We build automation for small turning shops and sell it through lathe dealers. They ask for a machine tending station: a six-axis robot arm and five powered trays in one movable unit, to load and unload a CNC lathe.

1. Volume: 100 stations a year. It is a middle-priced product, so tooling must pay at that number.
2. Workpieces: round, 50 to 55 mm in diameter and up to 100 mm long. One filling holds at least 140. Each tray bears 40 kg.
3. Finished faces must stay unmarked, and the lathe should wait as little as possible between parts.
4. Payload: 12 kg at the tool flange, tool included, at 1.25 m or more from the arm's shoulder. The flange is ISO 9409-1-50-4-M6.
5. Size with the arm parked: at most 1.4 m wide and 2.1 m long.
6. An operator fills the trays standing, so they lie between 0.65 and 1.55 m above the floor.
7. Empty mass: at most 650 kg. The station rolls to the lathe, locks to it, and stands firm on floors up to 15 mm out of level.
8. Supply: 230 V single phase, 16 A socket, 2.3 kW; compressed air at 6 bar.
9. Coolant that drips from the trays must reach neither the floor nor the electrics.
10. There is no fence. Trays are refilled while the lathe runs. A tray may press on a hand with no more than 140 N (ISO/TS 15066). The arm must respond to people nearby, and an emergency stop must not drop a workpiece.
11. Dealers' fitters repair the whole station on site, arm included, with hand tools and spares that we hold.

## Design

## What the brief loads

The arm is worst off stretched level: 12 kg at 1.41 m is 12 × 9.81 × 1.41 = 166 Nm at the shoulder before its own weight. Each tray carries up to 600 N, so the magazine bears 3,000 N.

## Where the arm stands

| Place | At the brief's limits | Verdict |
|---|---|---|
| On the magazine's roof | Shoulder at 1,835 + 390 = 2,225 mm. For short parts on the lowest tray the wrist must come down to about 960, which takes 1,265 of the links' 1,275 mm | Only about 160 mm of reach left sideways |
| On its own pedestal | Reaches well, but trays and arm lose their common position at every move | Needs teaching again |
| On a beam from the magazine's foot | Shoulder at 815 mm, between trays and lathe | Chosen |

The beam is a welded box, 236 × 200 mm, held by eight M12 screws and two dowels. Two legs stand beside the arm. Their slots allow 19 mm up and down.

The magazine is two hollow towers with a low control bay between them. Above the bay it is open in front, so the arm can enter.

## Five trays, and room to pick from them

Each tray has 8 × 4 nests of 56 mm, so five hold 160 parts. Their tops lie at 762 to 1,382 mm, 155 apart. That leaves 115 mm under the next tray's bars; a 100 mm part in its 6 mm nest stands 94 high.

A stroke equal to the tray's 340 mm depth would put its rear row 53 mm from the parked trays. The grippers' mount reaches 65 past the part's axis. The stroke is therefore 500 mm, which leaves 213.

Two aluminium bars, 25 × 30, carry the nest plate: 5 × 300 × 907³ / (384 × 69,000 × 56,250) = 0.75 mm of sag. One tray end is fixed to its bars. The other floats ±3 mm on shoulder screws, so the towers need not be exactly parallel.

An operator can fill all the nests with the largest steel parts, so a tray has to bear 32 × 1.9 = 61 kg. With its own 8 kg, each carriage takes 69 × 9.81 / 2 = 338 N, and the one at the fixed end at most 69 × 9.81 × 0.907 / 8 = 77 Nm; they are bought for 10 kN and 150 Nm. At the trays' 0.05 m/s two buffers share 69 × 0.05² / 2 + 123 × 0.007 = 0.95 J, and each takes 2 J.

A belt or spindle drive needs a force monitor to protect a hand. A 25 mm rodless cylinder is limited by its pressure: 491 mm² × 0.25 MPa = 123 N. At 2.8 bar it would be 137 N, and 0.05 bar more would make 140. The cylinder pushes through a floating link, so the rails alone guide the tray.

## Six joints from one recipe

A bought arm would save development, but a fault inside it would go back to its maker. We build each joint as a cartridge instead: frameless motor, strain wave gear, crossed roller bearing, brake, two encoders and drive board. It is tested on the bench and screwed into its casting.

| Axis | Worst holding torque, Nm | Rated / peak, Nm | Gear | Motor, Nm |
|---|---|---|---|---|
| J1 | none on a level floor | 281 / 430 | 32, 120:1 | 3.2 |
| J2 | about 320 | 382 / 570 | 40, 120:1 | 4.4 |
| J3 | about 125 | 140 / 204 | 25, 100:1 | 1.8 |
| J4 | 8 kg in one gripper: 9.81 × √((12 × 0.122 + 8 × 0.20)² + (12 × 0.209)²) = 39, about 41 with the hand | 43 / 70 | 20, 100:1 | 0.54 |
| J5 | 8 kg in one gripper: 9.81 × √((12 × 0.209)² + (8 × 0.20)²) = 29, plus the hand | 43 / 70 | 17, 100:1 | 0.54 |
| J6 | 8 × 9.81 × 0.20 = 16 | 43 / 55 | 17, 100:1 | 0.54 |

The J2 and J3 figures take the load at the flange's face and include the arm's estimated weight. The circular spline is the output, so the true ratios are 121 and 101. J2's motor holds 320 / 121 = 2.6 Nm before losses, and its 5 Nm brake holds 605 Nm at the joint.

At each joint's output a pin only sets the angle; friction carries the torque. J1 is the tightest: 8 screws × 8 kN × 0.05 m × 0.15 = 480 Nm against 430. Its brake, though, can grip with up to 5 × 121 = 605 Nm if the power fails in motion, so this joint still needs more clamping force or friction shims.

## One visit to the chuck

With a single gripper the lathe would wait while the arm puts one part away and fetches the next. Two three-jaw grippers, back to back, swap parts in one visit. Toothed, hardened pins take blanks; rubber-sleeved pins take finished faces. The pins close from 62 to 46 mm. Tool and grippers weigh about 4 kg, which leaves 8 for workpieces.

## Pieces, materials, processes

| Family | Material | Process, and what it asks |
|---|---|---|
| Frame | S235 tube, mostly 60 × 60 × 4 | Sawn and welded; liner holes drilled afterwards through a template |
| Beam, legs | S235 plate | Laser-cut and welded |
| Fascias, panels, skins | DC01 sheet | Laser; fascias bent |
| Drip deck | Stainless 304 | Laser, bent, sides welded tight |
| Liners | 6061-T6, 10 mm | Laser; one hole pattern for both sides |
| Nest plates | HDPE | Routed; end slots let them grow |
| Arm links | A356 | Sand cast, mouths milled; a die would not pay at 100 of each |
| Forearm | 6061-T6 tube | Turned at its ends |
| Joint housings | 6061-T6 | Turned and drilled |
| Arm caps, conduit guides | PA12 | Printed from powder, no tooling |

Rails, cylinders, gears, motors, brakes, grippers, castors, scanners and controls are bought.

## Keeping coolant and current apart

A deck with a rim all round lies under the trays in both end positions. It falls 20 mm to a gutter, which drains into a 2 l tank behind the left tower. The hose's upper joint lies inside the electric bay and has neither clip nor drip tray in the model yet; it needs both before release. Valves and air filter stay outside the electric bay.

Mains goes from the inlet straight to a lockable isolator. Two 48 V, 20 A supplies and a 24 V, 10 A supply give 2,160 W, about 2.3 kW from the socket.

Power and bus run from board to board through the hollow joints. The grippers' hoses climb outside in a 42 mm conduit. It slides in four guides and two loose ties, and is held only at the beam's nose and at the tool.

## People beside it

Four laser scanners watch the floor: the arm slows when someone is near and stands when they come closer. At the loading place it works on slowly. The scanners under the beam and the towers would miss a wedge up to 150 mm wide behind each rear castor, so the fourth, under the middle of the lower rear rail, watches both. A light curtain at the magazine's back stops only the trays. The gripper valves keep their state and air in a stop.

## Building and mending

1. Weld and coat the frame; fit castors, services, bay and deck.
2. Hang the liners on their dowels, with rails and cylinders already on them.
3. Fit trays, head beam and screen, then beam and legs.
4. Build the arm from the base outward. Shoulder, upper arm and hand are screwed on through their cap openings; the elbow goes on with both its cartridges already in it.
5. Thread the cables, close the caps, and fit tool and conduit.

For service the side skins lift off after two nuts are undone. The bay's rear panel carries nothing, so no lead hangs on it.

## Check against the brief

| Need | Verdict |
|---|---|
| 1 Volume, price | Processes need little tooling; not costed. Patterns and price have to be worked out for 100 a year |
| 2 Workpieces | Number and size met by sum: 160 places, grip range 46 to 62 mm. The largest steel parts weigh 1.9 kg, and 40 kg would allow only 21 of them on a tray; bars, carriages and buffers bear all 32, or 61 kg. The HDPE nest plate, 4 mm thick under each part, isn't shown to: its sag and creep have to be worked out |
| 3 Marks, waiting | To be tested, once the metal pusher star of the gripper for finished parts has a soft face and the swap's time is worked out |
| 4 Payload, reach | Reach met: 1,407 mm to the flange, against 1,250. 12 kg isn't shown: J3 at 139 of 140 Nm and J4 at 41 of 43 rest on estimated weights. To be summed again with weighed parts, then tested; a joint that is over needs a stronger cartridge |
| 5 Size | Met: 1.27 m wide of 1.4, about 1.82 m long of 2.1 |
| 6 Tray height | Met: 762 to 1,382 mm, within 650 to 1,550 |
| 7 Mass, standing | 520 kg estimated; a sum over the pieces comes nearer 590. To be weighed. Legs allow 19 mm; castor pads and docking to be tested |
| 8 Supply | Met on paper for steady load: 31 A × 48 V + 240 W = 1,728 W, under 2.3 kW from 76% efficiency up. Peaks of 2 s reach about 3.4 kW, which 16 A allow only above a power factor of 0.92. The buyer has to say whether they may exceed 2.3 kW; if not, the arm must stay under 38 A |
| 9 Coolant | Deck covers both tray positions; to be tested. The tank spills when full, so it needs a level switch; the hose's joint in the bay needs its clip and drip tray |
| 10 Safety | Missed: a full tray that runs into a hand may load it with up to 291 N; the trays' edges must change. Steady tray force is 123 N at 2.5 bar, to be measured on each station. Impact, scanner fields and stops to be tested |
| 11 Repair | Cartridges come out with hand tools; to be tried by a fitter |

Weak spots, of which I accept only the conduit's:

- The curtain's line is only 37 mm behind the parked trays, so it can't keep a hand out. The low tray force has to protect it, but a trapped hand also has to stop the tray's mass: with a hand's 75 N/mm, 69 kg of full tray and 0.2 m/s, that would be 0.2 × √(75,000 × 69) = 455 N. The throttles therefore hold the trays to 0.05 m/s, which makes 114 N, and a stroke takes 10 s. But if the cylinder pushes on during the blow and nothing damps it, the hand still gets 123 + √(123² + 114²) = 291 N. Less pressure alone would have to cut the push to about 23 N, so the trays need edges that yield and damp. Measuring has to show what the hand then really gets.
- The conduit is 2,870 mm long and the lowest tray takes about 2,810. The controller therefore holds J1, J4, J5 and J6 to about half a turn each way.
- With the load centred 77 mm beyond the flange and 8 kg of it in one gripper, J3 holds up to about 139 of its rated 140 Nm.
- J1 to J3 at rated torque and full speed would draw 52 A from 40 A supplies, so the controller limits such peaks to 2 s. They still exceed the brief's 2.3 kW.

## Hands at the trays

The model that follows has nothing yet that surely keeps blow and push together under 140 N. That holds up its release, because it guards people.

design.py (build123d, millimetres) builds the pieces and their assembly, and ends with product, the parts list, where each made piece names the folder of its shop programs. Its other words: bodies: what moves as one, the first standing still; joins: how the copies of a body hold; joints: a tree, each at 0 in the pose drawn; stops: copies that meet at the end of a range; couples: gears, screws, belts and cables; cables: drawn only; order: each copy with the way it comes from, and how far; show: about six seconds of the product at work; carries: the load of its use; yearly: how many are made in a year; spec: the ratings, loads, sizes and flows of such a product; drives: what moves each axis; tools: tool points with their payload. Part 1 of 5:

FILE: design.py
"""Machine tending station: a five-tray magazine on casters, and a six-axis arm with a double gripper on its beam."""

import math
from bisect import bisect
from contextlib import contextmanager
from itertools import accumulate, product as pairs
from types import SimpleNamespace as Sizes

from build123d import *


# ---------------------------------------------------------------- Sizes: screws
PITCH = {3: 0.5, 4: 0.7, 5: 0.8, 6: 1, 8: 1.25, 10: 1.5, 12: 1.75}
TAP_DRILL = {3: 2.5, 4: 3.3, 5: 4.2, 6: 5, 8: 6.8, 10: 8.5, 12: 10.2}
CLEAR = {3: 3.4, 4: 4.5, 5: 5.5, 6: 6.6, 8: 9, 10: 11, 12: 13.5}
CAP_HEAD = {3: 5.5, 4: 7, 5: 8.5, 6: 10, 8: 13, 10: 16, 12: 18}
SPOT_FACE = {3: 6.5, 4: 8, 5: 10, 6: 11, 8: 15, 10: 18, 12: 20}
BUTTON_HEAD = {4: (7.6, 2.2), 5: (9.5, 2.75), 6: (10.5, 3.3), 8: (14, 4.4)}
WASHER, TOOTHED_T = {4: (9, 4.3, 0.8), 6: (12, 6.4, 1.6), 10: (20, 10.5, 2)}, 0.7
PIVOT_D, PIVOT_L, PIVOT_HEAD, PIVOT_THREAD = 7, 6, (11, 2.7), 7  # shouldered screw DIN 923 M5 x 6
SUNK_HEAD = 2.24  # times the thread, ISO 10642
LEAD_IN = 0.5
GLUE_GAP = 0.04
PRESS = 0.03
SLOT_TRAVEL, SLOT_PLAY = 2, 0.03  # room along and across a slot
FOAM_T, FOAM_SET, SLIDE_T = 2, 1.4, 1  # every foam seal, free and squeezed; a joint's slide ring

# ---------------------------------------------------------------- Sizes: axes of the arm
ARM_Y, ARM_Z = -348, 425
SHOULDER_H, UPPER_L, FORE_L, WRIST_OFFSET = 390, 700, 575, 122
UPPER_ANGLE, FORE_ANGLE, TOOL_ANGLE = -14.3, 24.5, 131  # from upright, toward the magazine
BASE_H, J1_SUNK = 252, 10
J2_SEAM, J3_SEAM, J4_SEAM, J5_SEAM, J6_SEAM = 150, 100, 155, 66, 78
J2_SUNK, J4_SUNK, J5_SUNK = 9, 16, 37
SEAM, RED_H = FOAM_SET + SLIDE_T, 18
FORE_D, FORE_WALL, FORE_LAP, WRIST_NECK = 102, 4, 26, 62
FORE_BORE, FORE_BORE_L, FORE_PIN, FORE_PIN_L = 95, FORE_LAP + 1, 4, 10  # both ends of the tube are bored H8


# ---------------------------------------------------------------- Sizes: joint cartridges
CARRIER_T, HEAD_T, HEAD_SUNK, TUBE_BALL_W, BOARD_GAP = 6, 2, 1, 4, 2


def cartridge(kin=None, **sizes):
    """A joint's sizes, and the planes of its stack: z = 0 is its seat in the casting, +z its output. From a kin it takes all other sizes, and the parts round its motor."""
    sizes = {**(kin.given if kin else {}), **sizes}
    g = Sizes(plate_t=5, spigot=3, ring_t=3, given=sizes, **sizes)
    g.kin = kin or g
    g.nose = g.flange_t + g.boss_h
    g.floor = g.nose - g.seal_w - 2 - g.ball_w
    g.journal_end = g.floor + g.ball_w
    g.land_start = g.journal_end + 1.5
    g.stator_top = g.floor - 2
    g.tail = g.stator_top - g.stator_l - 4
    g.back = g.tail - g.plate_t
    g.rear_ball = g.tail + g.spigot - g.ball_w
    g.brake_back = g.back - g.brake_h
    g.shaft_end = g.brake_back - 0.5 - g.ring_t
    g.head = g.shaft_end - 1
    g.carrier = g.head - HEAD_T + HEAD_SUNK
    g.tube_end = g.head - HEAD_T - TUBE_BALL_W
    g.board = g.carrier - CARRIER_T - BOARD_GAP
    g.race = g.flange_t + g.brim_t
    g.spline = g.race + g.race_h + 1
    g.spline_top = g.spline + g.spline_h
    g.lid = g.spline_top - 1.5
    g.top = g.spline_top + g.output_t
    g.cam = g.spline + 0.5
    g.cam_h = g.spline_h - 3
    g.cam_end = g.cam + g.cam_h - 0.8
    g.stub = g.journal - 1
    g.shaft_tip = g.lid + g.seal_w - 0.5
    g.mouth_d = math.floor(g.tube_d - 2 * g.tube_wall)
    g.ball_seat = g.ball_d - 0.01  # M7
    g.dowel_r = (g.pilot + g.output_circle) // 4 - 1
    g.head_d = g.journal + 18
    g.board_d = g.body - 1
    return g


LARGE = cartridge(name="Large", gear=32, ratio=120, d=142, circle=132, bolt=5, body=118, collar=12, flange_t=10, boss_h=4, brim_t=4,
                  race_h=26, race_d=118, spline_h=14, pitch_d=81, output_d=114, output_t=13, output_circle=100, output_count=16, link_bolt=6, pilot=50, dowel=5, web=10,
                  journal=35, ball="6807", ball_d=47, ball_w=7, land=32, cam_d=31, seal_d=42, seal_w=4, tip_d=30, tip_seal_d=37, shaft_bore=27, stator_d=104, stator_l=40, rotor_d=62,
                  post_circle=109, pin=(4, 32), lead_hole=9, brake_d=80, brake_h=18, brake_circle=68, brake_amps=0.2, tube_d=25, tube_wall=2, tube_ball="6705", tube_ball_d=32,
                  wire=3.4, motor_wire=2.7, plugs=("Main plug", "Main crimp plug", "Large motor plug"), seam_ring=(171, 160))
MEDIUM = cartridge(name="Medium", gear=25, ratio=100, d=110, circle=102, bolt=4, body=92, collar=10, flange_t=8, boss_h=3, brim_t=3,
                   race_h=22, race_d=90, spline_h=10, pitch_d=63, output_d=90, output_t=11, output_circle=77, output_count=16, link_bolt=5, pilot=40, dowel=4, web=8,
                   journal=25, ball="6805", ball_d=37, ball_w=7, land=24, cam_d=23, seal_d=32, seal_w=4, tip_d=22, tip_seal_d=28, shaft_bore=19, stator_d=76, stator_l=30, rotor_d=45,
                   post_circle=83, pin=(4, 30), lead_hole=8, brake_d=60, brake_h=15, brake_circle=50, brake_amps=0.15, tube_d=17, tube_wall=1.5, tube_ball="6703", tube_ball_d=23,
                   wire=3.4, motor_wire=2, plugs=("Main plug", "Wrist plug", "Medium motor plug"), seam_ring=(145, 133))
SMALL = cartridge(name="Small", gear=17, ratio=100, d=80, circle=74, bolt=3, body=67, collar=8, flange_t=6, boss_h=3, brim_t=3,
                  race_h=16, race_d=65, spline_h=7, pitch_d=43, output_d=64, output_t=9, output_circle=54, output_count=8, link_bolt=4, pilot=26, dowel=3, web=7,
                  journal=17, ball="6803", ball_d=26, ball_w=5, land=16, cam_d=15.5, seal_d=24, seal_w=3, tip_d=15, tip_seal_d=21, shaft_bore=13, stator_d=50, stator_l=22, rotor_d=30,
                  post_circle=57, pin=(3, 26), lead_hole=6, brake_d=42, brake_h=11, brake_circle=34, brake_amps=0.1, tube_d=12, tube_wall=0.8, tube_ball="6701", tube_ball_d=18,
                  wire=2.1, motor_wire=1.3, plugs=("Wrist plug", "Wrist crimp plug", "Small motor plug"), seam_ring=(94, 84))
# J2 lifts the whole arm, and J4's bearing carries the forearm as a cantilever: each has the next size of gear.
HEAVY = cartridge(LARGE, name="J2", gear=40, d=170, circle=158, bolt=6, brim_t=5, race_h=30, race_d=144, spline_h=17, pitch_d=101,
                  output_d=140, output_t=14, output_circle=122, link_bolt=8, web=12, stator_l=55, seam_ring=(187, 175))
STOUT = cartridge(SMALL, name="J4", gear=20, d=90, circle=84, race_h=19, race_d=76, spline_h=8, pitch_d=51, output_d=72, output_circle=62, seam_ring=(101, 94))
SEAT_BOLTS, LINK_BOLTS, POSTS, BOARD_T, END_PLAY, PIN_BESIDE = 12, 8, 3, 1.6, 0.3, 6.5
BOARD_PLUGS = {"motor": (-22.5, 0), "brake": (13, 18), "encoder": (13, -18), "power in": (-2, 24), "power out": (-2, -24), "bus in": (24, 11), "bus out": (24, -11)}  # on the small board
POWER_PLUGS = ("power in", "power out", "motor")
# A power lead that passes a hollow joint has a crimp plug at the board that it leaves: it is threaded by its bare contacts, which then click into their housing.
PLUGS = {  # header with its plug on: length, width, height, and the pitch of its wires
    "Main plug": (15.5, 8, 24, 7.2), "Wrist plug": (10, 5, 19, 5), "Main crimp plug": (21, 11, 36, 10), "Wrist crimp plug": (9.6, 7.4, 17.5, 3),
    "Large motor plug": (31, 11, 36, 10), "Medium motor plug": (14, 12, 26, 4), "Small motor plug": (12.5, 4.5, 17.5, 3)}
PLUG_HOLES = {  # holes for pins and pegs: diameter, place along the plug (to both sides), and place across it
    "Main plug": [(4.5, 3.6, 0)], "Wrist plug": [(1.8, 2.5, 0)],
    "Main crimp plug": [(2.8, 5, 2.2), (2.8, 5, -2.2), (3, 10.73, 1.85)], "Wrist crimp plug": [(1.02, 1.5, 1.5), (1.02, 1.5, -1.5), (1.02, 4.5, -2.44)],
    "Large motor plug": [(2.8, 0, 2.2), (2.8, 0, -2.2), (2.8, 10, 2.2), (2.8, 10, -2.2), (3, 15.73, 1.85)],
    "Medium motor plug": [(1.8, 2.85, 2.85), (1.8, 2.85, -2.85), (3, 8.02, 3.18)], "Small motor plug": [(1.02, 0, 0), (1.02, 3, 0), (1.27, 6, 1.96)]}
XT_PLUGS = ("Main plug", "Wrist plug")  # XT60 and XT30: the chamfered end is minus
PLUG_SHIFTS = {"Main crimp plug": (-4.5, -1.5), "Wrist crimp plug": (0, -1.5)}  # clear of the parts beside them
SIGNAL_PLUG_H, BUS_D = 7.5, 3.4
PILOT_H, DOWEL_IN, WEB_SKIM = 4, 5, 2.6
DIAMOND_LAND, DIAMOND_PLAY, DIAMOND_PRESS = 0.2, 0.02, 0.02  # the pin beside a pilot: its lands, times its size, its head's play and its shank's interference
DIAMOND_STEP, DIAMOND_SUNK = 1, 0.2  # its shank is thicker than its head and ends under the flange's face, so the link shuts it in

# ---------------------------------------------------------------- Sizes: castings of the arm
# A link lies along X, its cross axis along Y, and it is symmetric about Z = 0, where the mould parts.
# A row: x, y from, y to, half thickness, fullness on the -y and +y side (2 is an ellipse), y of the thickest line.
# start, end: depth of the rounded end, and the share of its -y and +y width that the tip keeps.
STOCK, BARREL_WALL, CAP_WALL, CAP_SEAT = 2.5, 7, 3, 4
BOSS = 4  # times its screw, across and deep
X, Y, Z = Vector(1, 0, 0), Vector(0, 1, 0), Vector(0, 0, 1)


def facing(origin, way, across=None):
    """A place whose z points along way."""
    way = Vector(way).normalized()
    across = Vector(across or (X if abs(way.Z) > 0.7 else Z))
    return Plane(origin, x_dir=across - way * across.dot(way), z_dir=way).location


def slant(x, y, angle):
    """A cap's plane through (x, y); it looks along angle, counted from +X toward +Y."""
    return facing((x, y, 0), (math.cos(math.radians(angle)), math.sin(math.radians(angle)), 0))


def both(*points):
    return [(side * u, v) for u, v in points for side in (1, -1)]


def seat(origin, way, g, radius, sunk=0):
    """A mouth that takes a cartridge; origin lies in the mouth's face."""
    mouth = facing(origin, way)
    return Sizes(mouth=mouth, at=mouth * Pos(0, 0, -sunk), g=g, radius=radius, sunk=sunk, core=g.body - 2 * STOCK)


def socket(origin, way, g, radius, reach, span):
    """A mouth that takes the output of the cartridge before it, whose seat lies reach outside the face; span is the web's radius."""
    mouth = facing(origin, way)
    core = 2 * (radius - BARREL_WALL) if reach < g.spline else g.pilot - 2 * STOCK
    return Sizes(mouth=mouth, at=mouth * Pos(0, 0, reach) * Rot(180, 0, 0), g=g, radius=radius, reach=reach, span=span, core=core)


SHOULDER_NECK = BASE_H + RED_H + SEAM - SHOULDER_H
HAND_MOUTH = J5_SEAM + SEAM - WRIST_OFFSET
J2_RADIUS = 94
SHOULDER = Sizes(
    rows=[(SHOULDER_NECK, -86, 86, 86, 2, 2, 0), (-85, -91, 90, 88, 2, 2, 0), (-35, -107, 108, 97, 2.1, 2.4, 0), (27, -121, 132, 101, 2.2, 2.8, 0)],
    start=None, end=(106, 0.15, 0.62), wall=5, barrels=[(0, 0, J2_SEAM, J2_RADIUS, J2_RADIUS)],
    seats=[seat((0, J2_SEAM, 0), Y, HEAVY, J2_RADIUS, J2_SUNK)], sockets=[socket((SHOULDER_NECK, 0, 0), -X, LARGE, 86, J1_SUNK + RED_H + SEAM, 95)],
    caps=[Sizes(at=slant(54, 0, -28), screw=4, bosses=both((80, -35), (35, -103), (62, 93)))], pads=[facing((0, 122, 1.5 - J2_RADIUS), -Z, (0.3, 1, 0))])
UPPER_ARM = Sizes(
    rows=[(0, 156, 294, 99, 3.2, 2.5, 205), (90, 157, 286, 87, 2.8, 2.4, 210), (220, 152, 270, 69, 2.3, 2.3, 210), (400, 140, 260, 63, 2.2, 2.2, 200),
          (540, 122, 257, 67, 2.3, 2.3, 188), (630, 108, 257, 78, 2.8, 2.4, 174), (UPPER_L, 106, 257, 85, 3.2, 2.5, 168)],
    start=(99, 0.8, 0.3), end=(85, 0.8, 0.35), wall=5, barrels=[(0, J2_SEAM + SEAM, 200, J2_RADIUS, J2_RADIUS), (UPPER_L, J3_SEAM + SEAM, 160, 73, 73)],
    seats=[], sockets=[socket((0, J2_SEAM + SEAM, 0), -Y, HEAVY, J2_RADIUS, J2_SUNK + SEAM, 97), socket((UPPER_L, J3_SEAM + SEAM, 0), -Y, MEDIUM, 73, SEAM, 83)],
    caps=[Sizes(at=slant(0, 256, 107), screw=4, bosses=both((76, -5), (40, 68), (44, -75))), Sizes(at=slant(UPPER_L, 206, 57), screw=4, bosses=both((61, 48), (67, -10), (26, -74)))],
    pads=[facing((333, 231, -56), (0, 0.44, -0.9), (1, -0.2, 0)), facing((UPPER_L, 128, -77), (0, -0.35, -0.94), (0.3, -1, 0))])
ELBOW = Sizes(
    rows=[(-5, -98, 85, 79, 2.3, 2.6, 0), (50, -83, 75, 71, 2.2, 2.3, 0), (110, -59, 59, 57, 2, 2, 0), (J4_SEAM, -51, 51, 51, 2, 2, 0)],
    start=(77, 0.3, 0.6), end=None, wall=4.5, barrels=[(0, 0, J3_SEAM, 72, 73)],
    seats=[seat((0, J3_SEAM, 0), Y, MEDIUM, 73), seat((J4_SEAM, 0, 0), X, STOUT, 51, J4_SUNK)], sockets=[],
    caps=[Sizes(at=slant(0, -52, 250), screw=4, bosses=both((52, -19), (49, 49)))], pads=[facing((116, 14, -53), (0.2, 0.25, -0.95), X)])
WRIST = Sizes(
    rows=[(-WRIST_NECK, -51, 51, 51, 2, 2, 0), (-35, -59, 53, 52, 2.3, 2.2, 0), (0, -68, 58, 53, 2.6, 2.6, 4)],  # the dome over the board's plugs
    start=None, end=(53, 0.45, 0.8), wall=4, barrels=[(0, 0, J5_SEAM, 48, 48.5)],
    seats=[seat((0, J5_SEAM, 0), Y, SMALL, 48.5, J5_SUNK)], sockets=[],
    caps=[Sizes(at=slant(14, -20, -50), screw=3, bosses=[*both((39.5, -2)), (0, -42)])], pads=[])
HAND = Sizes(
    rows=[(0, -50, 54, 53, 2.6, 2.1, -4), (40, -50, 53, 52, 2.2, 2.1, 0), (J6_SEAM, -48, 48, 48, 2, 2, 0)],
    start=(53, 0.6, 0.1), end=None, wall=4.5, barrels=[(0, HAND_MOUTH, 0, 48, 46)],
    seats=[seat((J6_SEAM, 0, 0), X, SMALL, 48)], sockets=[socket((0, HAND_MOUTH, 0), -Y, SMALL, 48, J5_SUNK + SEAM, 45)],
    caps=[Sizes(at=slant(0, 10, 130), screw=3, bosses=both((29, -42), (40, 14)))], pads=[])
WRIST_SPIGOT, WRIST_BORE, FORE_SCREWS = FORE_BORE - 0.05, 80, 10
WRIST_END = facing((-WRIST_NECK - FORE_LAP, 0, 0), -X)
PAD_D, PAD_DEPTH, PAD_SCREW = 20, 12, 6
BASE_TOP_D, BASE_WALL, BASE_DRAFT = 171, 6, 1
FOOT_W, FOOT_T, FOOT_R, FOOT_BOLT, FOOT_PIN = 204, 14, 14, 10, 8
BOX_W, BOX_H, BOX_FACE, BOX_FRONT_T, COVER_T = 136, 224, -178, 10, 3
BOX_WINDOW = (88, 176, 10)
BOX_MIDDLE = facing((0, BOX_FACE, 114), -Y, X)
COVER_SCREWS = both((53, 97), (53, -92))
FOOT_BOLTS, FOOT_DOWELS = both((85, 85), (85, -85)), both((86, -130))  # the foot has a hole for the first dowel and a slot for the second
FOOT_SEAT_D, FOOT_SEATS = 80, [(math.copysign(FOOT_W / 2 + 11, x), y) for x, y in FOOT_BOLTS]  # screw seats, cut from the side
BASE_SEAT = Sizes(mouth=Pos(0, 0, BASE_H), at=Pos(0, 0, BASE_H - J1_SUNK), g=LARGE, radius=BASE_TOP_D / 2, sunk=J1_SUNK, core=LARGE.body - 2 * STOCK)
BASE_PLUGS = [(-27, -26, 22), (27, -26, 22), (-30, -72, 12), (0, -72, 12), (30, -72, 12)]  # across, up, hole

# ---------------------------------------------------------------- Sizes: tool
FLANGE_D, FLANGE_T, ISO_CIRCLE, ISO_BORE, ISO_PIN = 94, 12, 50, 31.5, 6  # ISO 9409-1-50-4-M6
FLANGE_FACE, ISO_DEPTH, FLANGE_WEB = SMALL.top + FLANGE_T, 6, 1.5  # web
DISC_D, DISC_T, DISC_SPIGOT = 84, 12, 24
ADAPTER_W, ADAPTER_L, ADAPTER_H, ADAPTER_WALL = 70, 90, 130, 8
GRIPPER_D, GRIPPER_H, GRIPPER_CIRCLE, JAW_R, JAW_STROKE, JAW_PROUD = 96, 62, 80, 33, 8, 4
FINGER_L, FINGER_W, FINGER_FOOT, FINGER_H, FINGER_SCREWS, FINGER_TIP, PIN_D, PIN_L, PIN_IN = 42, 20, 14, 46, (-11, 19), 4, 12, 50, 18
GRIPPER_PIN, GRIPPER_PINS, SLEEVE_D, SLEEVE_L = 5, both((36, 0)), 8, 4  # dowels under a gripper, centring sleeves under a finger
TEETH, TOOTH_PITCH, TOOTH_DEPTH = 20, 1, 0.7  # round a pin of the gripper for blanks
PIN_CORE, PIN_SLEEVE_L = 9, 28  # the soft sleeve on a pin of the gripper for finished parts
STAR_Z, AIR_PORTS = GRIPPER_H + 50, [Rot(0, 0, turn) * Pos(GRIPPER_D / 2 + 16, 0, 18) * Rot(0, 90, 0) for turn in (-12, 12)]
HOLDER_T, HOLDER_W, HOLDER_L, HOLDER_CLAMP, HOLDER_SCREWS = 8, 32, 146, 32, both((9, ADAPTER_WALL / 2))
CONDUIT_D, CLAMP_W, CLAMP_LIFT, CLAMP_SEAT, CLAMP_LUG, CLAMP_SCREW_Y, CLAMP_SLIT = 42, 24, 37, 7, 16, 32.5, 3
GUIDE_PLAY, GUIDE_FLARE = 2, 2
FORE_TIE, WRIST_TIE = (FORE_D, 75), (97, 92)  # what it goes round, and how far the conduit lies from that axis

# ---------------------------------------------------------------- Sizes: magazine
WIDTH, DEPTH, HEIGHT, SKIRT, TOWER, CORNER, SHEET = 1270, 1010, 1835, 85, 130, 32, 2
TUBE, TUBE_WALL, TUBE_R, LINER_T = 60, 4, 6, 10  # the frame inside the towers
INSIDE = WIDTH / 2 - TOWER
POST_X, POST_Y = INSIDE + LINER_T + TUBE / 2, SHEET + TUBE / 2
CASTER_H, CASTER_PLATE, CASTER_PLATE_T, CASTER_HOLES, CASTER_TRAIL, WHEEL_D = 102, 100, 10, both((35, 35), (35, -35)), 40, 63
CASTER_X, CASTER_Y = POST_X + 10, POST_Y + 20
POST_FOOT, POST_TOP = CASTER_H + CASTER_PLATE_T, HEIGHT - 35
SILL_Z, DECK_RAIL_Z, TOP_RAIL_Z = 165, 621, POST_TOP - TUBE / 2
FLOOR_Z, BAY_TOP, DECK_Z = SILL_Z + TUBE / 2, DECK_RAIL_Z - TUBE / 2, DECK_RAIL_Z + TUBE / 2
BAY_Z, BAY_H = (FLOOR_Z + BAY_TOP) / 2, BAY_TOP - FLOOR_Z
CROSS_L, SIDE_L, MIDDLE_L = 2 * POST_X - TUBE, DEPTH - 2 * POST_Y - TUBE, POST_TOP - TUBE - DECK_Z
SKIN_T, STUD_FOOT_D, STUD_FOOT_T, STUD_L = 1.5, 38, 1.2, 14
BUTTON_NECK, BUTTON_D, BUTTON_L, WIDE_WASHER = 8.6, 22, 13, (22, 6.6, 2)  # what a skin hangs by
FASCIA_W, FASCIA_FLANGE, FASCIA_LIP, STUD_Y = TOWER - SKIN_T - STUD_FOOT_T, 100, 60, 78
STUD_ZS, STUD_TOP_YS, STUD_DROP, STUD_HOLE, KEYHOLE, SKIN_LIFT, STUD_FLANGE = (150, 560, 970, 1380, 1700), (-200, 200), 110, 14, 28, 22, 0.8
LINER_ZS, LINER_TOP_YS = (840, 1150, 1460, 1620), (-130, 0, 130)
LINER_PIN, LINER_PIN_Z = 8, 960  # the liner hangs on two dowels while it is screwed on
SHEET_XS, REAR_XS, SHEET_SCREW = (-470, 0, 470), range(-440, 441, 220), 4
PAN_W, PAN_H = 2 * (INSIDE + LINER_T - 1), 20  # the deck's sides lie under the liners
PAN_LIP, PAN_LAND, PAN_FALL, GUTTER_Y, GUTTER_W = 10, 66, 20, 270, 60  # the fall to the gutter
DRAIN_X, DRAIN_D, DRAIN_BORE, DRAIN_L, DRAIN_HOSE = -400, 14, 11, 30, 17
BEARER_H = TUBE - PAN_FALL
WALL_T, WALL_LAP, ENTRY_Z, ENTRY_CUT = 1.5, 10, 500, (112, 36)  # the bay's side walls
WALL_GLAND, WALL_GLAND_AT = 25, (DEPTH / 2 - GUTTER_Y, 525)  # for the drain hose at the left and the mains at the right
ENTRY_HOLES = [(13 * k - 45.5, v) for v in (-7, 7) for k in range(8)]
RIVET_NUT_D, RIVET_NUT_L = 9, 14  # M6
PAD_W, PAD_T, CABLE_HOLE = 390, 15, 70
PANEL_X, PANEL_W, PANEL_Y, PANEL_WINDOW, STRIP_W, STRIP_T = 352, 302, 10, (256, 320), 30, 5
PANEL_SCREWS = both((140, 182), (140, -176))
GRILLE, GRILLE_HOLE = 150, 125
PANEL_PLUGS = [(-102, -121, 24), (-34, -121, 24), (34, -121, 25), (102, -121, 32)]  # across, up, hole
PORT_X, PORT_W, PORT_H, PORT_T, PORT_SCREWS = 386, 160, 56, 10, both((68, 17), (68, -17))
DOCK_X, DOCK_W, DOCK_H, DOCK_T, DOCK_TONGUE, DOCK_SCREWS = 336, 150, 56, 10, (14, 50), both(*pairs((33, 63), (14, -14)))
DOCK_BEVEL, DOCK_HOLE = 5, 8  # lead-in, and a hole for the lathe's locking pin
HEAD_Y, HEAD_Z, HEAD_H, HEAD_END, HEAD_SCREWS = 930, 1772, 100, (130, 106, 6), both((50, 35), (50, -35))
LAMP_L, LAMP_DROP = 840, 28
CURTAIN_Y, CURTAIN_Z, CURTAIN_L, CURTAIN_W = 922, 1135, 950, 42
CURTAIN_HOLE = 7  # ISO 273 coarse for M6, as its screws lie far apart
GUARD_H, GUARD_T, GUARD_DROP, GUARD_XS = 180, 4, 27, range(-440, 441, 220)  # clear screen from the head beam down over the curtain's top
NAME_PLATE, SIGN = (86, 60), (122, 33)
BUTTON_X, BUTTON_ZS, ARM_BUTTON_ZS = 98, (1250, 1170, 1110), (1470, 1410)  # at the back, and on the left tower beside the arm
MODE_Z, PENDANT_Z, ISOLATOR_Z, PENDANT_SOCKET_Z = 1050, 890, 720, 620  # under the rear buttons
PENDANT, MAGNET, MAGNET_YS, ISOLATOR_BACK = (110, 200, 40), (20, 5), (-60, 60), 70

# ---------------------------------------------------------------- Sizes: air and drain, at the back of the left tower and in it
SERVICE_X, LUG_T, LUG_HOLE = 63, 3, 8
AIR_Z, AIR_GLAND_Z, AIR_MODULE, AIR_OUT, AIR_STUDS = 510, 630, 28, 58, [(-40, -38), (40, 38)]
TANK_Z, TANK, TANK_WALL, TANK_INLET_DROP, TANK_STUDS = 380, (110, 220, 90), 2, 25, both((35, 16))
VALVE_Y, VALVE_Z, VALVES, VALVE_STUDS = 760, 300, (160, 100, 70), both((94, 0))

# ---------------------------------------------------------------- Sizes: trays; heights count from a tray's top
TRAYS, TRAY_Z, TRAY_PITCH, TRAY_Y, STROKE = 5, 762, 155, 715, 500
LEVELS = [TRAY_Z + k * TRAY_PITCH for k in range(TRAYS)]
INLAY_W, INLAY_D, INLAY_T = 730, 340, 10
NEST_D, NEST_DEPTH, NEST_LEAD, NESTS, NEST_PITCH = 56, 6, 1.5, (8, 4), (88, 78)
BAR_W, BAR_H, BAR_Y, INLAY_SLOT_X, INLAY_GROWTH = 25, 30, 78, 264, 2  # under the inlay, which is fixed in its middle and slides at its ends
INLAY_SCREWS, INLAY_SLOTS = [(0, -BAR_Y), (0, BAR_Y)], both((INLAY_SLOT_X, -BAR_Y), (INLAY_SLOT_X, BAR_Y))
INLAY_SLOT_W, INLAY_RECESS_W, INLAY_RECESS = PIVOT_D + 1, PIVOT_HEAD[0] + 1, INLAY_T - PIVOT_L + 0.2
END_L, END_H, END_T, DRIVE_T = 260, 50, 20, 4
FLOAT, FLOAT_D, FLOAT_WEB = 3, 10, 10  # the right end slides on the bars, so the towers need not be parallel
RAIL_Z, RAIL_Y, RAIL_L, RAIL_YS = -35, 480, 760, range(-360, 361, 180)  # size 20 profile rail; every third hole is used
RAIL_PIN, RAIL_PIN_L, RAIL_PIN_YS = 4, 12, (-300, 300)  # each rail lies on two pins
CARRIAGE_H, CARRIAGE_HOLES = 30, both((25, 16), (25, -16))
END_X = INSIDE - CARRIAGE_H - END_T
CYLINDER_Z, SLIDER, SLIDER_L, SLIDER_Y, SLIDER_HOLES = 35, 46, 70, 55, both((25, 15), (25, -15))
LINK_PLAY, LINK_PINS = (PIVOT_L - DRIVE_T) / 2, SLIDER_HOLES[1::2]  # the slider only pushes and pulls its tray
CYLINDER_X, CYLINDER_L, CYLINDER_CAP, CYLINDER_NOSE = END_X + LINK_PLAY + SLIDER / 2, 670, 20, 26
CYLINDER_Y = TRAY_Y + SLIDER_Y + SLIDER_L / 2 - CYLINDER_L / 2
BRACKET_T, BRACKET_H, BRACKET_RIM, BRACKET_SCREWS = 12, 50, 19, (-17, 17)
STOP_Y, STOP_L, STOP_H, STOP_T, STOP_SEAT, STOP_SCREWS, BUFFER_OUT = 5, 70, 48, 45, 21, ((45, -15), (45, 15)), 35
BUFFER_PITCH, SENSOR_PITCH, SENSOR_L, SENSOR_LAP = 1, 1, 45, 2  # a slider's end passes a sensor's middle only in the last of its stroke
SENSOR_YS = (TRAY_Y + SLIDER_Y + SLIDER_L / 2 - SENSOR_LAP, TRAY_Y + SLIDER_Y - STROKE - SLIDER_L / 2 + SENSOR_LAP)  # tray back and tray out
SENSOR_Z = CYLINDER_Z - 14

# ---------------------------------------------------------------- Sizes: beam
BEAM_W, BEAM_H, BEAM_TOP, BEAM_TIP = 236, 200, 410, -600
BEAM_SIDE_T, BEAM_TOP_T, BEAM_T, BEAM_FLANGE_T = 10, 12, 8, 15
BEAM_Z, BEAM_ROOT = BEAM_TOP - BEAM_H / 2, SHEET - BEAM_FLANGE_T
BEAM_L, BEAM_Y = BEAM_ROOT - BEAM_TIP - BEAM_T, (BEAM_ROOT + BEAM_TIP + BEAM_T) / 2
BEAM_SIDE_H = BEAM_H - BEAM_TOP_T - BEAM_T
BEAM_SIDE_Z = BEAM_TOP - BEAM_TOP_T - BEAM_SIDE_H / 2
FLANGE_LOW, FLANGE_HIGH = 140, 427
BEAM_BOLTS, BEAM_DOWELS = both(*[(152, z) for z in (240, 293, 346, 399)]), both((176, 320))
NOSE_GLANDS = [(0, -38, 50), (-19, 36, 20), (19, 36, 20)]  # across, up, thread
NOSE_SOCKET_D, NOSE_SOCKET_L = 60, 20  # welded in the nose for the conduit's fitting
LEG_Y, LEG_W, LEG_H, LEG_T, LEG_FOOT, LEG_FOOT_T, GUSSET_H = -342, 152, 410, 10, 88, 12, 215
LEG_SLOT, LEG_ANCHORS = (212, 402), [(56, -38), (56, 38)]  # the slots let a leg go 19 up and down
LEG_BOLTS, SPARE_SCREWS = both(*[(50, 377 - 47 * k) for k in range(4)]), [(-474, z) for z in (382, 315, 245)]
ARM_PLATE_W, ARM_PLATE_YS, ARM_PLATE_SCREWS = 216, (-194, 148), both((88, 128))
COVER_Z, COVER_TIP, CENTRE_SCREWS = 432, -168, both((165, 507), (165, 609))
SCANNER_Y, SCANNER_SCREWS, SCANNER_LEAD = -560, (-42, 42), (0, -38, 20)

# ---------------------------------------------------------------- Sizes: control bay
BACK_Y, BACK_W, BACK_H, BACK_FOOT, BACK_FLANGE, BACK_XS = 700, 760, 385, 50, 25, (-320, -110, 110, 320)
STAY, STAY_T, STAY_DROP = 30, 4, 19
DIN_ZS, DIN_L, DIN_XS = (290, 110), 720, range(-340, 341, 170)
FLOOR_GLANDS, EARTH_AT, FRAME_EARTH, PANEL_EARTH = [(185, 90), *both((420, DEPTH / 2)), (60, 560)], (225, 200), (100, 470), (102, -70)
DIN_UNITS = {  # width, height, depth, then rail and place of each
    "Breaker": (36, 90, 72, (0, 335)), "Earth terminals": (72, 60, 48, (0, 264)), "Arm supply": (110, 125, 150, (0, 152), (1, 300)), "Control supply": (48, 125, 114, (0, 62)),
    "Safety controller": (90, 100, 115, (0, -12)), "Contactor": (45, 80, 90, (0, -86), (0, -136)), "Controller": (140, 100, 92, (0, -260)),
    "Brake chopper": (100, 125, 120, (1, 180)), "Fuse block": (72, 80, 60, (1, 84)), "Precharge relay": (36, 90, 70, (1, 22)), "Terminal block": (90, 60, 48, (1, -90))}


# ================================================================ Features
UP = (Align.CENTER, Align.CENTER, Align.MIN)
DOWN = (Align.CENTER, Align.CENTER, Align.MAX)


def around(diameter, count, start=0, z=0):
    """Places on a hole circle."""
    return [Rot(0, 0, start + 360 * k / count) * Pos(diameter / 2, 0, z) for k in range(count)]


def on(z, points):
    return [Pos(x, y, z) for x, y in points]


def rod(diameter, z0, z1, places=(Pos(),), mode=Mode.ADD):
    """A cylinder from z0 to z1 at each place."""
    with Locations(*[place * Pos(0, 0, min(z0, z1)) for place in places]):
        Cylinder(diameter / 2, abs(z1 - z0), align=UP, mode=mode)


def drilled(diameter, depth, places, mode=Mode.SUBTRACT):
    """Holes that go down from each place."""
    rod(diameter, -depth, 0, places, mode)


def tapped(size, depth, places, mode=Mode.SUBTRACT, fine=None):
    """Blind threads, drilled three pitches deeper."""
    drilled(size, depth, places, mode)
    drilled(size - fine if fine else TAP_DRILL[size], depth + 3 * (fine or PITCH[size]), places, mode)


def slotted(size, depth, places):
    """Slots along x that go down from each place. What stands in one is located only across it."""
    with BuildSketch(*[Plane(place) for place in places]) as slots:
        SlotCenterToCenter(SLOT_TRAVEL, size + SLOT_PLAY)
    extrude(slots.sketch, -depth, mode=Mode.SUBTRACT)


def countersunk(size, depth, places):
    drilled(CLEAR[size], depth, places)
    mouth = SUNK_HEAD * size / 2
    with Locations(*places):
        Cone(size / 2, mouth, mouth - size / 2, align=DOWN, mode=Mode.SUBTRACT)


def block(x0, x1, y0, y1, z0, z1, mode=Mode.ADD):
    with Locations(((x0 + x1) / 2, (y0 + y1) / 2, (z0 + z1) / 2)):
        Box(abs(x1 - x0), abs(y1 - y0), abs(z1 - z0), mode=mode)


def turned(*corners, mode=Mode.ADD):
    """Revolves the outline (diameter, z) about Z; a corner with a third number gets that chamfer."""
    points = []
    for k, corner in enumerate(corners):
        here = Vector(corner[0] / 2, corner[1])
        ends = [Vector(other[0] / 2, other[1]) for other in (corners[k - 1], corners[(k + 1) % len(corners)])]
        points += [here + (end - here).normalized() * corner[2] for end in ends] if len(corner) > 2 else [here]
    with BuildSketch(Plane.XZ) as outline:
        Polygon(*points, align=None)
    revolve(outline.sketch, Axis.Z, mode=mode)


def ring(outer, inner, z0, z1):
    with BuildPart() as part:
        turned((inner, z0), (outer, z0), (outer, z1), (inner, z1))
    return part.part


def folded(plane, thickness, radius, *line):
    """The section of a bent sheet, from its middle line and inside radius."""
    with BuildSketch(plane) as section:
        with BuildLine():
            FilletPolyline(*line, radius=radius + thickness / 2)
        trace(line_width=thickness)
    return section.sketch


# ================================================================ Lofted skins
def section(x, y0, y1, half, full0, full1, crest):
    """The outline of one row: two splines that meet in the parting plane."""
    fine = []
    for k in range(401):
        turn = k * math.pi / 400
        reach, power = (y1 - crest, full1) if k < 200 else (y0 - crest, full0)
        fine.append(Vector(x, crest + reach * abs(math.cos(turn)) ** (2 / power), half * math.sin(turn) ** (2 / power) if 0 < k < 400 else 0))
    run = [0, *accumulate((b - a).length for a, b in zip(fine, fine[1:]))]
    step = run[-1] / 12
    spots = [(bisect(run, step * k) - 1, step * k) for k in range(1, 12)]
    points = [fine[0], *(fine[i] + (fine[i + 1] - fine[i]) * ((s - run[i]) / (run[i + 1] - run[i])) for i, s in spots), fine[-1]]
    return Wire([Edge.make_spline([Vector(p.X, p.Y, side * p.Z) for p in points], [Z * side * step, Z * -side * step], parameters=list(range(13)), scale=False)
                 for side in (1, -1)])


def rounded(row, depth, keep):
    """Rows that close an end, from its tip inward."""
    x, y0, y1, half, full0, full1, crest = row
    rows = []
    for f in (0.1, 0.2, 0.3, 0.4, 0.5, 0.6, 0.7, 0.8, 0.87, 0.93, 0.97, 0.99, 1):
        f0, f1 = (share + (1 - share) * f for share in keep)
        rows.append((x - depth * math.sqrt(1 - f * f), crest + (y0 - crest) * f0, crest + (y1 - crest) * f1, half * f, full0, full1, crest))
    return rows


def even(rows):
    """Rows at even steps, on curves through the given ones that never overshoot them."""
    steps = [math.hypot(b[0] - a[0], max(abs(v - u) for u, v in zip(a[1:4], b[1:4]))) for a, b in zip(rows, rows[1:])]
    rates = [[(v - u) / h for u, v in zip(a, b)] for a, b, h in zip(rows, rows[1:], steps)]
    slopes = [rates[0], *([2 * p * q / (p + q) if p * q > 0 else 0 for p, q in zip(a, b)] for a, b in zip(rates, rates[1:])), rates[-1]]
    out, count = [], min(max(round(sum(steps) / 15), 16), 44)
    for i in range(count):
        s, k = i * sum(steps) / (count - 1), 0
        while k < len(steps) - 1 and s > steps[k]:
            s, k = s - steps[k], k + 1
        t, h = s / steps[k], steps[k]
        out.append([(1 + 2 * t) * (1 - t) ** 2 * a + t * (1 - t) ** 2 * h * p + t * t * (3 - 2 * t) * b + t * t * (t - 1) * h * q
                    for a, b, p, q in zip(rows[k], rows[k + 1], slopes[k], slopes[k + 1])])
    return out


def lofted(link, wall=0):
    """The link's outer body, or with a wall the room inside it."""
    rows = link.rows
    if wall:
        near = [(rows[max(k - 1, 0)], rows[min(k + 1, len(rows) - 1)]) for k in range(len(rows))]
        rows = [(r[0], *(r[i] + wall * math.hypot(1, (b[i] - a[i]) / (b[0] - a[0])) * (1 if i == 1 else -1) for i in (1, 2, 3)), *r[4:]) for r, (a, b) in zip(rows, near)]
    if link.start:
        rows = rounded(rows[0], link.start[0] - wall, link.start[1:]) + rows[1:]
    if link.end:
        rows = rows[:-1] + rounded(rows[-1], wall - link.end[0], link.end[1:])[::-1]
    return Solid.make_loft([section(*row) for row in even(rows)])


def barrels(link, wall=0):
    return [Solid.make_cone(r0 - wall, r1 - wall, y1 - y0, Plane((x, y0, 0), x_dir=Z, z_dir=Y)) if r0 != r1 else
            Solid.make_cylinder(r0 - wall, y1 - y0, Plane((x, y0, 0), x_dir=Z, z_dir=Y)) for x, y0, y1, r0, r1 in link.barrels]


# ================================================================ Standard parts
def hex_socket(size, top, depth):
    with BuildSketch(Plane.XY.offset(top)) as key:
        RegularPolygon(0.4 * size, 6, major_radius=False)
    extrude(key.sketch, -depth, mode=Mode.SUBTRACT)


def make_cap_screw(size, length):
    with BuildPart() as part:
        turned((0, -length), (size, -length, 0.35), (size, 0), (CAP_HEAD[size], 0), (CAP_HEAD[size], size, size / 10), (0, size))
        hex_socket(size, size, size / 2)
    return part.part


def make_button_screw(size, length):
    head, high = BUTTON_HEAD[size]
    with BuildPart() as part:
        turned((0, -length), (size, -length, 0.45), (size, 0), (head, 0), (head, 0.15 * high), (0.9 * head, 0.4 * high), (0.7 * head, 0.75 * high), (0.45 * head, high), (0, high))
        hex_socket(0.7 * size, high, high / 2)
    return part.part


def make_sunk_screw(size, length):
    with BuildPart() as part:
        turned((0, -length), (size, -length, 0.4), (size, -0.62 * size), (SUNK_HEAD * size, 0), (0, 0))
        hex_socket(0.75 * size, 0, 0.4 * size)
    return part.part


def make_pivot_screw():
    """DIN 923; z = 0 is the face that seats."""
    head, high = PIVOT_HEAD
    with BuildPart() as part:
        turned((0, -PIVOT_THREAD), (5, -PIVOT_THREAD, 0.4), (5, 0), (PIVOT_D, 0), (PIVOT_D, PIVOT_L), (head, PIVOT_L), (head, PIVOT_L + high, LEAD_IN), (0, PIVOT_L + high))
        block(-head, head, -0.6, 0.6, PIVOT_L + high / 2, PIVOT_L + high, Mode.SUBTRACT)
    return part.part


def make_nut(size, flats, height):
    with BuildPart() as part:
        with BuildSketch():
            RegularPolygon(flats / 2, 6, major_radius=False)
            Circle(size / 2, mode=Mode.SUBTRACT)
        extrude(amount=height)
    return part.part


def make_dowel(size, length):
    with BuildPart() as part:
        turned((0, 0), (size, 0, size / 10), (size, length, size / 10), (0, length))
    return part.part


def make_diamond_pin(size):
    """Its head is relieved to two lands that look along y, so it sets only the angle about a pilot that lies along x."""
    shank, head, land = size + DIAMOND_STEP + DIAMOND_PRESS, size - DIAMOND_PLAY, DIAMOND_LAND * size
    waist = (land + size * math.tan(math.radians(30))) / 2
    with BuildPart() as part:
        turned((0, 0), (shank, 0, size / 10), (shank, DOWEL_IN), (head, DOWEL_IN), (head, 2 * DOWEL_IN, size / 10), (0, 2 * DOWEL_IN))
        with BuildSketch(Plane.XY.offset(DOWEL_IN)):
            Circle(size)
            Polygon((waist, 0), *both((land / 2, size / 2)), (-waist, 0), *both((-land / 2, -size / 2)), align=None, mode=Mode.SUBTRACT)
        extrude(amount=DOWEL_IN, mode=Mode.SUBTRACT)
    return part.part


def make_clinch_stud():
    with BuildPart() as part:
        turned((0, 0), (6, 0), (6, 12, 0.6), (0, 12))
    return part.part


def make_bonding_stud():
    with BuildPart() as part:
        turned((0, 0), (STUD_FOOT_D, 0), (STUD_FOOT_D, STUD_FOOT_T), (6, STUD_FOOT_T), (6, STUD_L, 0.6), (0, STUD_L))
    return part.part


def make_weld_stud():
    with BuildPart() as part:
        turned((0, 0), (7.5, 0), (7.5, STUD_FLANGE), (6, STUD_FLANGE), (6, 10, 0.6), (0, 10))
    return part.part


def make_rivet_nut():
    """Its flush head and the bulge behind the wall are left off"""
    return ring(RIVET_NUT_D, 6, -RIVET_NUT_L, 0)


def make_clinch_nut():
    with BuildPart() as part:
        turned((5, -0.9), (6.4, -0.9), (6.4, 0), (8.7, 0), (8.7, 2), (5, 2))
    return part.part


def make_washer(size):
    return ring(*WASHER[size][:2], 0, WASHER[size][2])


def make_nyloc_nut(size, flats, height, overall):
    with BuildPart() as part:
        add(make_nut(size, flats, height))
        add(ring(0.9 * flats, size, height, overall))
    return part.part


def make_toothed_washer():
    return ring(11, 6.4, 0, TOOTHED_T)


def make_gland(thread, bore, depth=8):
    """Its thread points to -z."""
    with BuildPart() as part:
        with BuildSketch():
            RegularPolygon(thread / 2 + 2.5, 6, major_radius=False)
        extrude(amount=5)
        turned((0, -depth), (thread, -depth, LEAD_IN), (thread, 0), (thread + 3, 0), (thread + 3, 24, 2.5), (0, 24))
        drilled(bore, 24 + depth, [Pos(0, 0, 24)])
    return part.part


def make_round_socket(thread, length):
    """A panel connector with its knurled plug or cap on; the thread points to -z."""
    with BuildPart() as part:
        turned((0, -16), (thread, -16, LEAD_IN), (thread, 0), (thread + 6, 0), (thread + 6, 3), (thread, 3), (thread, 6), (thread + 5, 6, LEAD_IN), (thread + 5, 0.6 * length, LEAD_IN),
               (thread - 2, 0.6 * length), (thread - 2, length, 1.5), (0, length))
    return part.part


def make_signal_socket():
    with BuildPart() as part:
        add(make_round_socket(25, 22))
        with BuildSketch():
            RectangleRounded(36, 36, 4)
        extrude(amount=2.5)
        rod(5, 2.5, 4, on(0, both((13.5, 13.5), (13.5, -13.5))))
    return part.part


def make_data_socket():
    with BuildPart() as part:
        with BuildSketch():
            RectangleRounded(28, 34, 3)
        extrude(amount=4)
        rod(24, -24, 0)
        block(-6, 6, -5, 5, -12, 4, Mode.SUBTRACT)
    return part.part


def make_socket_cap():
    """Hangs by its strap under the socket that it closes."""
    with BuildPart() as part:
        with BuildSketch():
            Circle(15)
            with Locations((0, -24)):
                Rectangle(7, 26)
            Circle(12.6, mode=Mode.SUBTRACT)
        extrude(amount=1.5)
        rod(34, 0, 20, [Pos(0, -46, 0)])
        drilled(28, 12, [Pos(0, -46, 20)])
    return part.part


def make_button(head):
    with BuildPart() as part:
        turned((0, -45), (22, -45, LEAD_IN), (22, 0), (29, 0), (29, 10, 1), (20, 10), (20, head / 2 - 2), (head + 1, head / 2 - 2), (head + 1, 0.8 * head, 2), (0, 0.8 * head))
    return part.part

def make_mode_switch():
    """With its key in."""
    with BuildPart() as part:
        turned((0, -45), (22, -45, LEAD_IN), (22, 0), (29, 0), (29, 10, 1), (20, 10), (20, 16, 1), (0, 16))
        block(-1.2, 1.2, -11, 11, 16, 38)
    return part.part


def make_isolator():
    with BuildPart() as part:
        with BuildSketch():
            RectangleRounded(48, 48, 4)
        extrude(amount=8)
        block(-5, 5, -20, 20, 8, 30)
        rod(22, -20, 0)
    return part.part


def make_isolator_body():
    """Contacts and terminals in a closed shroud; it clips on the handle's barrel."""
    with BuildPart() as part:
        with BuildSketch(Plane.XY.offset(-8)):
            RectangleRounded(46, 64, 3)
        extrude(amount=8 - ISOLATOR_BACK)
        rod(22, -20, -8, mode=Mode.SUBTRACT)
    return part.part


# ================================================================ The arm's castings
def joint_bolts(g, z=0):
    return around(g.circle, SEAT_BOLTS, 180 / SEAT_BOLTS, z)


def link_bolts(g, z=0):
    return around(g.output_circle, LINK_BOLTS, 180 / LINK_BOLTS, z)


def output_bolts(g, z=0):
    return around(g.output_circle, g.output_count, 180 / LINK_BOLTS - 180 / g.output_count, z)


def seat_cuts(mouth):
    """Pilot bore H7, seat and threads for a cartridge."""
    g = mouth.g
    with BuildPart() as cuts:
        turned((0, -g.collar - 2), (g.body, -g.collar - 2), (g.body, -LEAD_IN), (g.body + 2 * LEAD_IN, 0), (0, 0))
        drilled(g.bolt, g.collar + 1, joint_bolts(g), Mode.ADD)
        if mouth.sunk:
            rod(g.d + 3, 0, mouth.sunk + 1)
    return mouth.at * cuts.part


def socket_cuts(mouth):
    """Seat, pilot bore H7, dowel hole and screw holes in the web that an output flange carries."""
    g, back = mouth.g, mouth.g.top + mouth.g.web
    with BuildPart() as cuts:
        turned((0, g.top - 3), (g.output_d + 2, g.top - 3), (g.output_d + 2, g.top), (g.pilot + 2 * LEAD_IN, g.top), (g.pilot, g.top + LEAD_IN), (g.pilot, back + 2), (0, back + 2))
        rod(CLEAR[g.link_bolt], g.top, back, link_bolts(g))
        rod(SPOT_FACE[g.link_bolt], back, back + 2, link_bolts(g))
        rod(g.dowel, g.top, back + 2, [Pos(g.dowel_r, 0, 0)])
    return mouth.at * cuts.part


def rib_outlines(cap):
    """The casting's bosses, each tied to the wall behind it."""
    middle = sum(v for u, v in cap.bosses) / len(cap.bosses)
    with BuildSketch() as outlines:
        for u, v in cap.bosses:
            with Locations(Pos(u, v) * Rot(0, 0, math.degrees(math.atan2(v - middle, u))) * Pos(12, 0)):
                SlotCenterToCenter(24, BOSS * cap.screw)
    return outlines.sketch


def cap_ribs(cap):
    with BuildPart() as ribs:
        extrude(rib_outlines(cap), BOSS * cap.screw + 6)
    return cap.at * Pos(0, 0, -BOSS * cap.screw) * ribs.part


def beyond(cap, z=0):
    """All that lies outside a cap's plane."""
    with BuildPart() as space:
        rod(340, z, 150, [cap.at])
    return space.part


def skin(link):
    with BuildPart() as outer:
        add(lofted(link))
        add(barrels(link))
        if link is WRIST:
            rod(FORE_D - 3, -FORE_LAP - 2, 0, [WRIST_END])
    return outer.part


def room(link, reach=1):
    """The hollow as it is cast, with its collars, webs and bosses; it runs out of each mouth by reach."""
    with BuildPart() as metal:
        for mouth in link.seats:
            rod(2 * mouth.radius + 8, -mouth.g.collar, mouth.sunk + 1, [mouth.at])
        for mouth in link.sockets:
            rod(2 * mouth.span, mouth.g.top - WEB_SKIM - (mouth.reach > mouth.g.spline), mouth.g.top + mouth.g.web + 1, [mouth.at])
        for cap in link.caps:
            add(cap_ribs(cap))
        for pad in link.pads:
            rod(PAD_D, -PAD_DEPTH, 2, [pad])
        if link is WRIST:
            rod(FORE_D + 6, -FORE_LAP - 6, 0, [WRIST_END])
    with BuildPart() as bores:
        for mouth in link.seats:
            rod(mouth.core, -mouth.g.collar - 1, mouth.sunk + reach, [mouth.at])
            if mouth.sunk:
                rod(mouth.g.d - 1, STOCK, mouth.sunk + reach, [mouth.at])
        for mouth in link.sockets:
            rod(mouth.core, -5, reach, [mouth.mouth])
            rod(mouth.g.pilot - 2 * STOCK, mouth.g.top - 4, mouth.g.top + mouth.g.web + 3, [mouth.at])
        if link is WRIST:
            rod(WRIST_BORE, -FORE_LAP - 8, reach, [WRIST_END])
    with BuildPart() as hollow:
        add(lofted(link, link.wall))
        add(barrels(link, BARREL_WALL))
        add(metal.part, mode=Mode.SUBTRACT)
        add(bores.part)
    return hollow.part


def fore_screws():
    """The radial screws between forearm tube and wrist, on the tube's outside."""
    return [WRIST_END * p * Rot(0, 90, 0) for p in around(FORE_D, FORE_SCREWS, 18, 9 - FORE_LAP)]


def wrist_pin():
    """The cross pin that clocks the wrist, between two of those screws."""
    return WRIST_END * Pos(FORE_D / 2, 0, 9 - FORE_LAP) * Rot(0, 90, 0)


def cast_link(link):
    with BuildPart() as cuts:
        add([seat_cuts(mouth) for mouth in link.seats] + [socket_cuts(mouth) for mouth in link.sockets])
        for cap in link.caps:
            add(beyond(cap))
            tapped(cap.screw, 2.5 * cap.screw, [cap.at * p for p in on(0, cap.bosses)], Mode.ADD)
        for pad in link.pads:
            rod(PAD_D, 0, 8, [pad])
            drilled(PAD_SCREW, PAD_DEPTH + 1, [pad], Mode.ADD)
        if link is WRIST:
            add(WRIST_END * spigot_cut())
            drilled(4, 14, fore_screws(), Mode.ADD)
            drilled(FORE_PIN, 14, [wrist_pin()], Mode.ADD)
    with BuildPart() as part:
        add(skin(link))
        add(room(link), mode=Mode.SUBTRACT)
        add(cuts.part, mode=Mode.SUBTRACT)
    return part.part


def spigot_cut():
    with BuildPart() as cut:
        turned((WRIST_SPIGOT - 2, 0), (WRIST_SPIGOT, -1), (WRIST_SPIGOT, -FORE_LAP), (FORE_D + 8, -FORE_LAP), (FORE_D + 8, 1), (WRIST_SPIGOT - 2, 1))
    return cut.part


def link_cap(link, cap):
    """Its rim presses on the gasket; a collar round each screw stops the squeeze."""
    places = [cap.at * p for p in on(0, cap.bosses)]
    with BuildPart() as hollow:
        add(lofted(link, CAP_WALL))
        add(beyond(cap, -5), mode=Mode.INTERSECT)
        rod(BOSS * cap.screw, -6, 80, places, Mode.SUBTRACT)
    with BuildPart() as holes:
        rod(CLEAR[cap.screw], -1, CAP_SEAT, places)
        rod(SPOT_FACE[cap.screw], CAP_SEAT, 90, places)
    with BuildPart() as part:
        add(lofted(link))
        add(beyond(cap, FOAM_SET), mode=Mode.INTERSECT)
        add(hollow.part, mode=Mode.SUBTRACT)
        rod(SPOT_FACE[cap.screw], 0, FOAM_SET + 1, places)
        add(holes.part, mode=Mode.SUBTRACT)
    return part.part


def make_cap_gasket(link, cap):
    """Closed-cell foam, cut to the casting's rim and its bosses."""
    middle = cap.at * Pos(0, 0, FOAM_SET / 2)
    outside, inside = (middle.inverse() * (lofted(link, wall) & middle * Face.make_rect(400, 400)) for wall in (0, link.wall))
    with BuildSketch() as opening:
        add(inside)
        add(rib_outlines(cap), mode=Mode.SUBTRACT)
    with BuildPart() as part:
        with BuildSketch():
            add(outside)
            add(opening.sketch, mode=Mode.SUBTRACT)
            with Locations(*cap.bosses):
                Circle(SPOT_FACE[cap.screw] / 2 + 0.1, mode=Mode.SUBTRACT)
        extrude(amount=FOAM_T, dir=(0, 0, 1))
    return part.part


def make_shoulder():
    return cast_link(SHOULDER)


def make_upper_arm():
    return cast_link(UPPER_ARM)


def make_elbow():
    return cast_link(ELBOW)


def make_wrist():
    return cast_link(WRIST)


def make_hand():
    return cast_link(HAND)


def make_shoulder_cap():
    return link_cap(SHOULDER, SHOULDER.caps[0])


def make_lower_arm_cap():
    return link_cap(UPPER_ARM, UPPER_ARM.caps[0])


def make_upper_arm_cap():
    return link_cap(UPPER_ARM, UPPER_ARM.caps[1])


def make_elbow_cap():
    return link_cap(ELBOW, ELBOW.caps[0])


def make_wrist_cap():
    return link_cap(WRIST, WRIST.caps[0])


def make_hand_cap():
    return link_cap(HAND, HAND.caps[0])


def base_skin(stock=0):
    """Drum, connector box and foot, with draft from the underside."""
    lean, front = math.tan(math.radians(BASE_DRAFT)), BOX_FACE - 6
    with BuildPart() as outer:
        with BuildSketch(Plane.XY.offset(-stock)):
            with Locations((0, (front + FOOT_W / 2 + 1) / 2)):
                RectangleRounded(FOOT_W, FOOT_W / 2 - 1 - front, FOOT_R)
        extrude(amount=FOOT_T + stock, taper=2)
        with BuildSketch():
            with Locations((0, front / 2)):
                RectangleRounded(BOX_W, -front, 5)
        extrude(amount=BOX_H, taper=BASE_DRAFT)
        turned((0, 0), (BASE_TOP_D + 2 * BASE_H * lean, 0), (BASE_TOP_D - 2 * stock * lean, BASE_H + stock), (0, BASE_H + stock))
    return outer.part


def base_room():
    lean, top = math.tan(math.radians(BASE_DRAFT)), BASE_H - J1_SUNK - LARGE.collar
    drum = BASE_TOP_D + 2 * BASE_H * lean - 2 * BASE_WALL
    with BuildPart() as hollow:
        with BuildSketch(Plane.XY.offset(-STOCK)):
            with Locations((0, (BOX_FACE + BOX_FRONT_T - 3) / 2)):
                RectangleRounded(BOX_W - 2 * BASE_WALL, 3 - BOX_FACE - BOX_FRONT_T, 6)
        extrude(amount=BOX_H - BASE_WALL + STOCK, taper=BASE_DRAFT)
        turned((0, -STOCK), (drum, -STOCK), (drum - 2 * top * lean, top, 4), (BASE_SEAT.core, top), (BASE_SEAT.core, BASE_H - J1_SUNK + STOCK),
               (LARGE.d - 2, BASE_H - J1_SUNK + STOCK), (LARGE.d - 2, BASE_H + STOCK), (0, BASE_H + STOCK))
    return hollow.part


def make_base():
    with BuildPart() as part:
        add(base_skin())
        add(base_room(), mode=Mode.SUBTRACT)
        add(seat_cuts(BASE_SEAT), mode=Mode.SUBTRACT)
        block(-FOOT_W, FOOT_W, BOX_FACE - 20, BOX_FACE, -1, BASE_H, Mode.SUBTRACT)
        with BuildSketch(Plane(BOX_MIDDLE)):
            RectangleRounded(*BOX_WINDOW)
        extrude(amount=-BOX_FRONT_T - 2, mode=Mode.SUBTRACT)
        drilled(4, BOX_FRONT_T + 2, [BOX_MIDDLE * p for p in on(0, COVER_SCREWS)])
        drilled(CLEAR[FOOT_BOLT], FOOT_T, on(FOOT_T, FOOT_BOLTS))
        drilled(FOOT_SEAT_D, 1, on(FOOT_T, FOOT_SEATS))
        drilled(FOOT_PIN, FOOT_T, on(FOOT_T, FOOT_DOWELS[:1]))
        slotted(FOOT_PIN, FOOT_T, on(FOOT_T, FOOT_DOWELS[1:]))
    return part.part


def make_base_cover():
    with BuildPart() as part:
        with BuildSketch():
            RectangleRounded(BOX_W - 10, BOX_H - 8, 4)
            with Locations(*COVER_SCREWS):
                Circle(CLEAR[4] / 2, mode=Mode.SUBTRACT)
            for x, y, hole in BASE_PLUGS:
                with Locations((x, y)):
                    Circle(hole / 2 + 0.2, mode=Mode.SUBTRACT)
        extrude(amount=COVER_T)
    return part.part


def make_base_ring():
    """Red ring of J1; its lip centres it on the flexspline's brim."""
    with BuildPart() as part:
        turned((LARGE.d + 0.3, 0, LEAD_IN), (172, 0, LEAD_IN), (172, RED_H, LEAD_IN), (160, RED_H), (160, 3), (LARGE.d + 0.3, 3))
    return part.part


def fore_pins():
    """The two cross pins between forearm ring and tube, on the tube's outside."""
    return [p * Rot(0, 90, 0) for p in around(FORE_D, 2, 0, J4_SUNK + SEAM + RED_H + FORE_LAP - 6)]


def make_forearm_ring():
    """Red ring of J4: a cup over the gear, screwed to its output. The forearm tube is bonded on its spigot, and two cross pins clock and hold it."""
    g, lap, low, back = STOUT, FORE_BORE - 0.1, J4_SUNK + SEAM, STOUT.top + STOUT.web
    heads, end = g.spline + g.bolt + 0.5, low + RED_H + FORE_LAP
    with BuildPart() as part:
        turned((g.d + 3, low, LEAD_IN), (FORE_D, low, LEAD_IN), (FORE_D, low + RED_H), (lap, low + RED_H), (lap, end, 1), (WRIST_BORE, end, LEAD_IN), (WRIST_BORE, back),
               (g.pilot, back, LEAD_IN), (g.pilot, g.top, LEAD_IN), (g.output_d + 4, g.top), (g.output_d + 4, heads), (g.d + 3, heads))
        drilled(CLEAR[g.link_bolt], g.web, link_bolts(g, back))
        drilled(g.dowel, g.web, [Pos(g.dowel_r, 0, back)])
        drilled(FORE_PIN, (FORE_D - WRIST_BORE) / 2 + 1, fore_pins())
    return part.part


FORE_ENDS = (J4_SEAM + SEAM + RED_H - FORE_L, -WRIST_NECK)
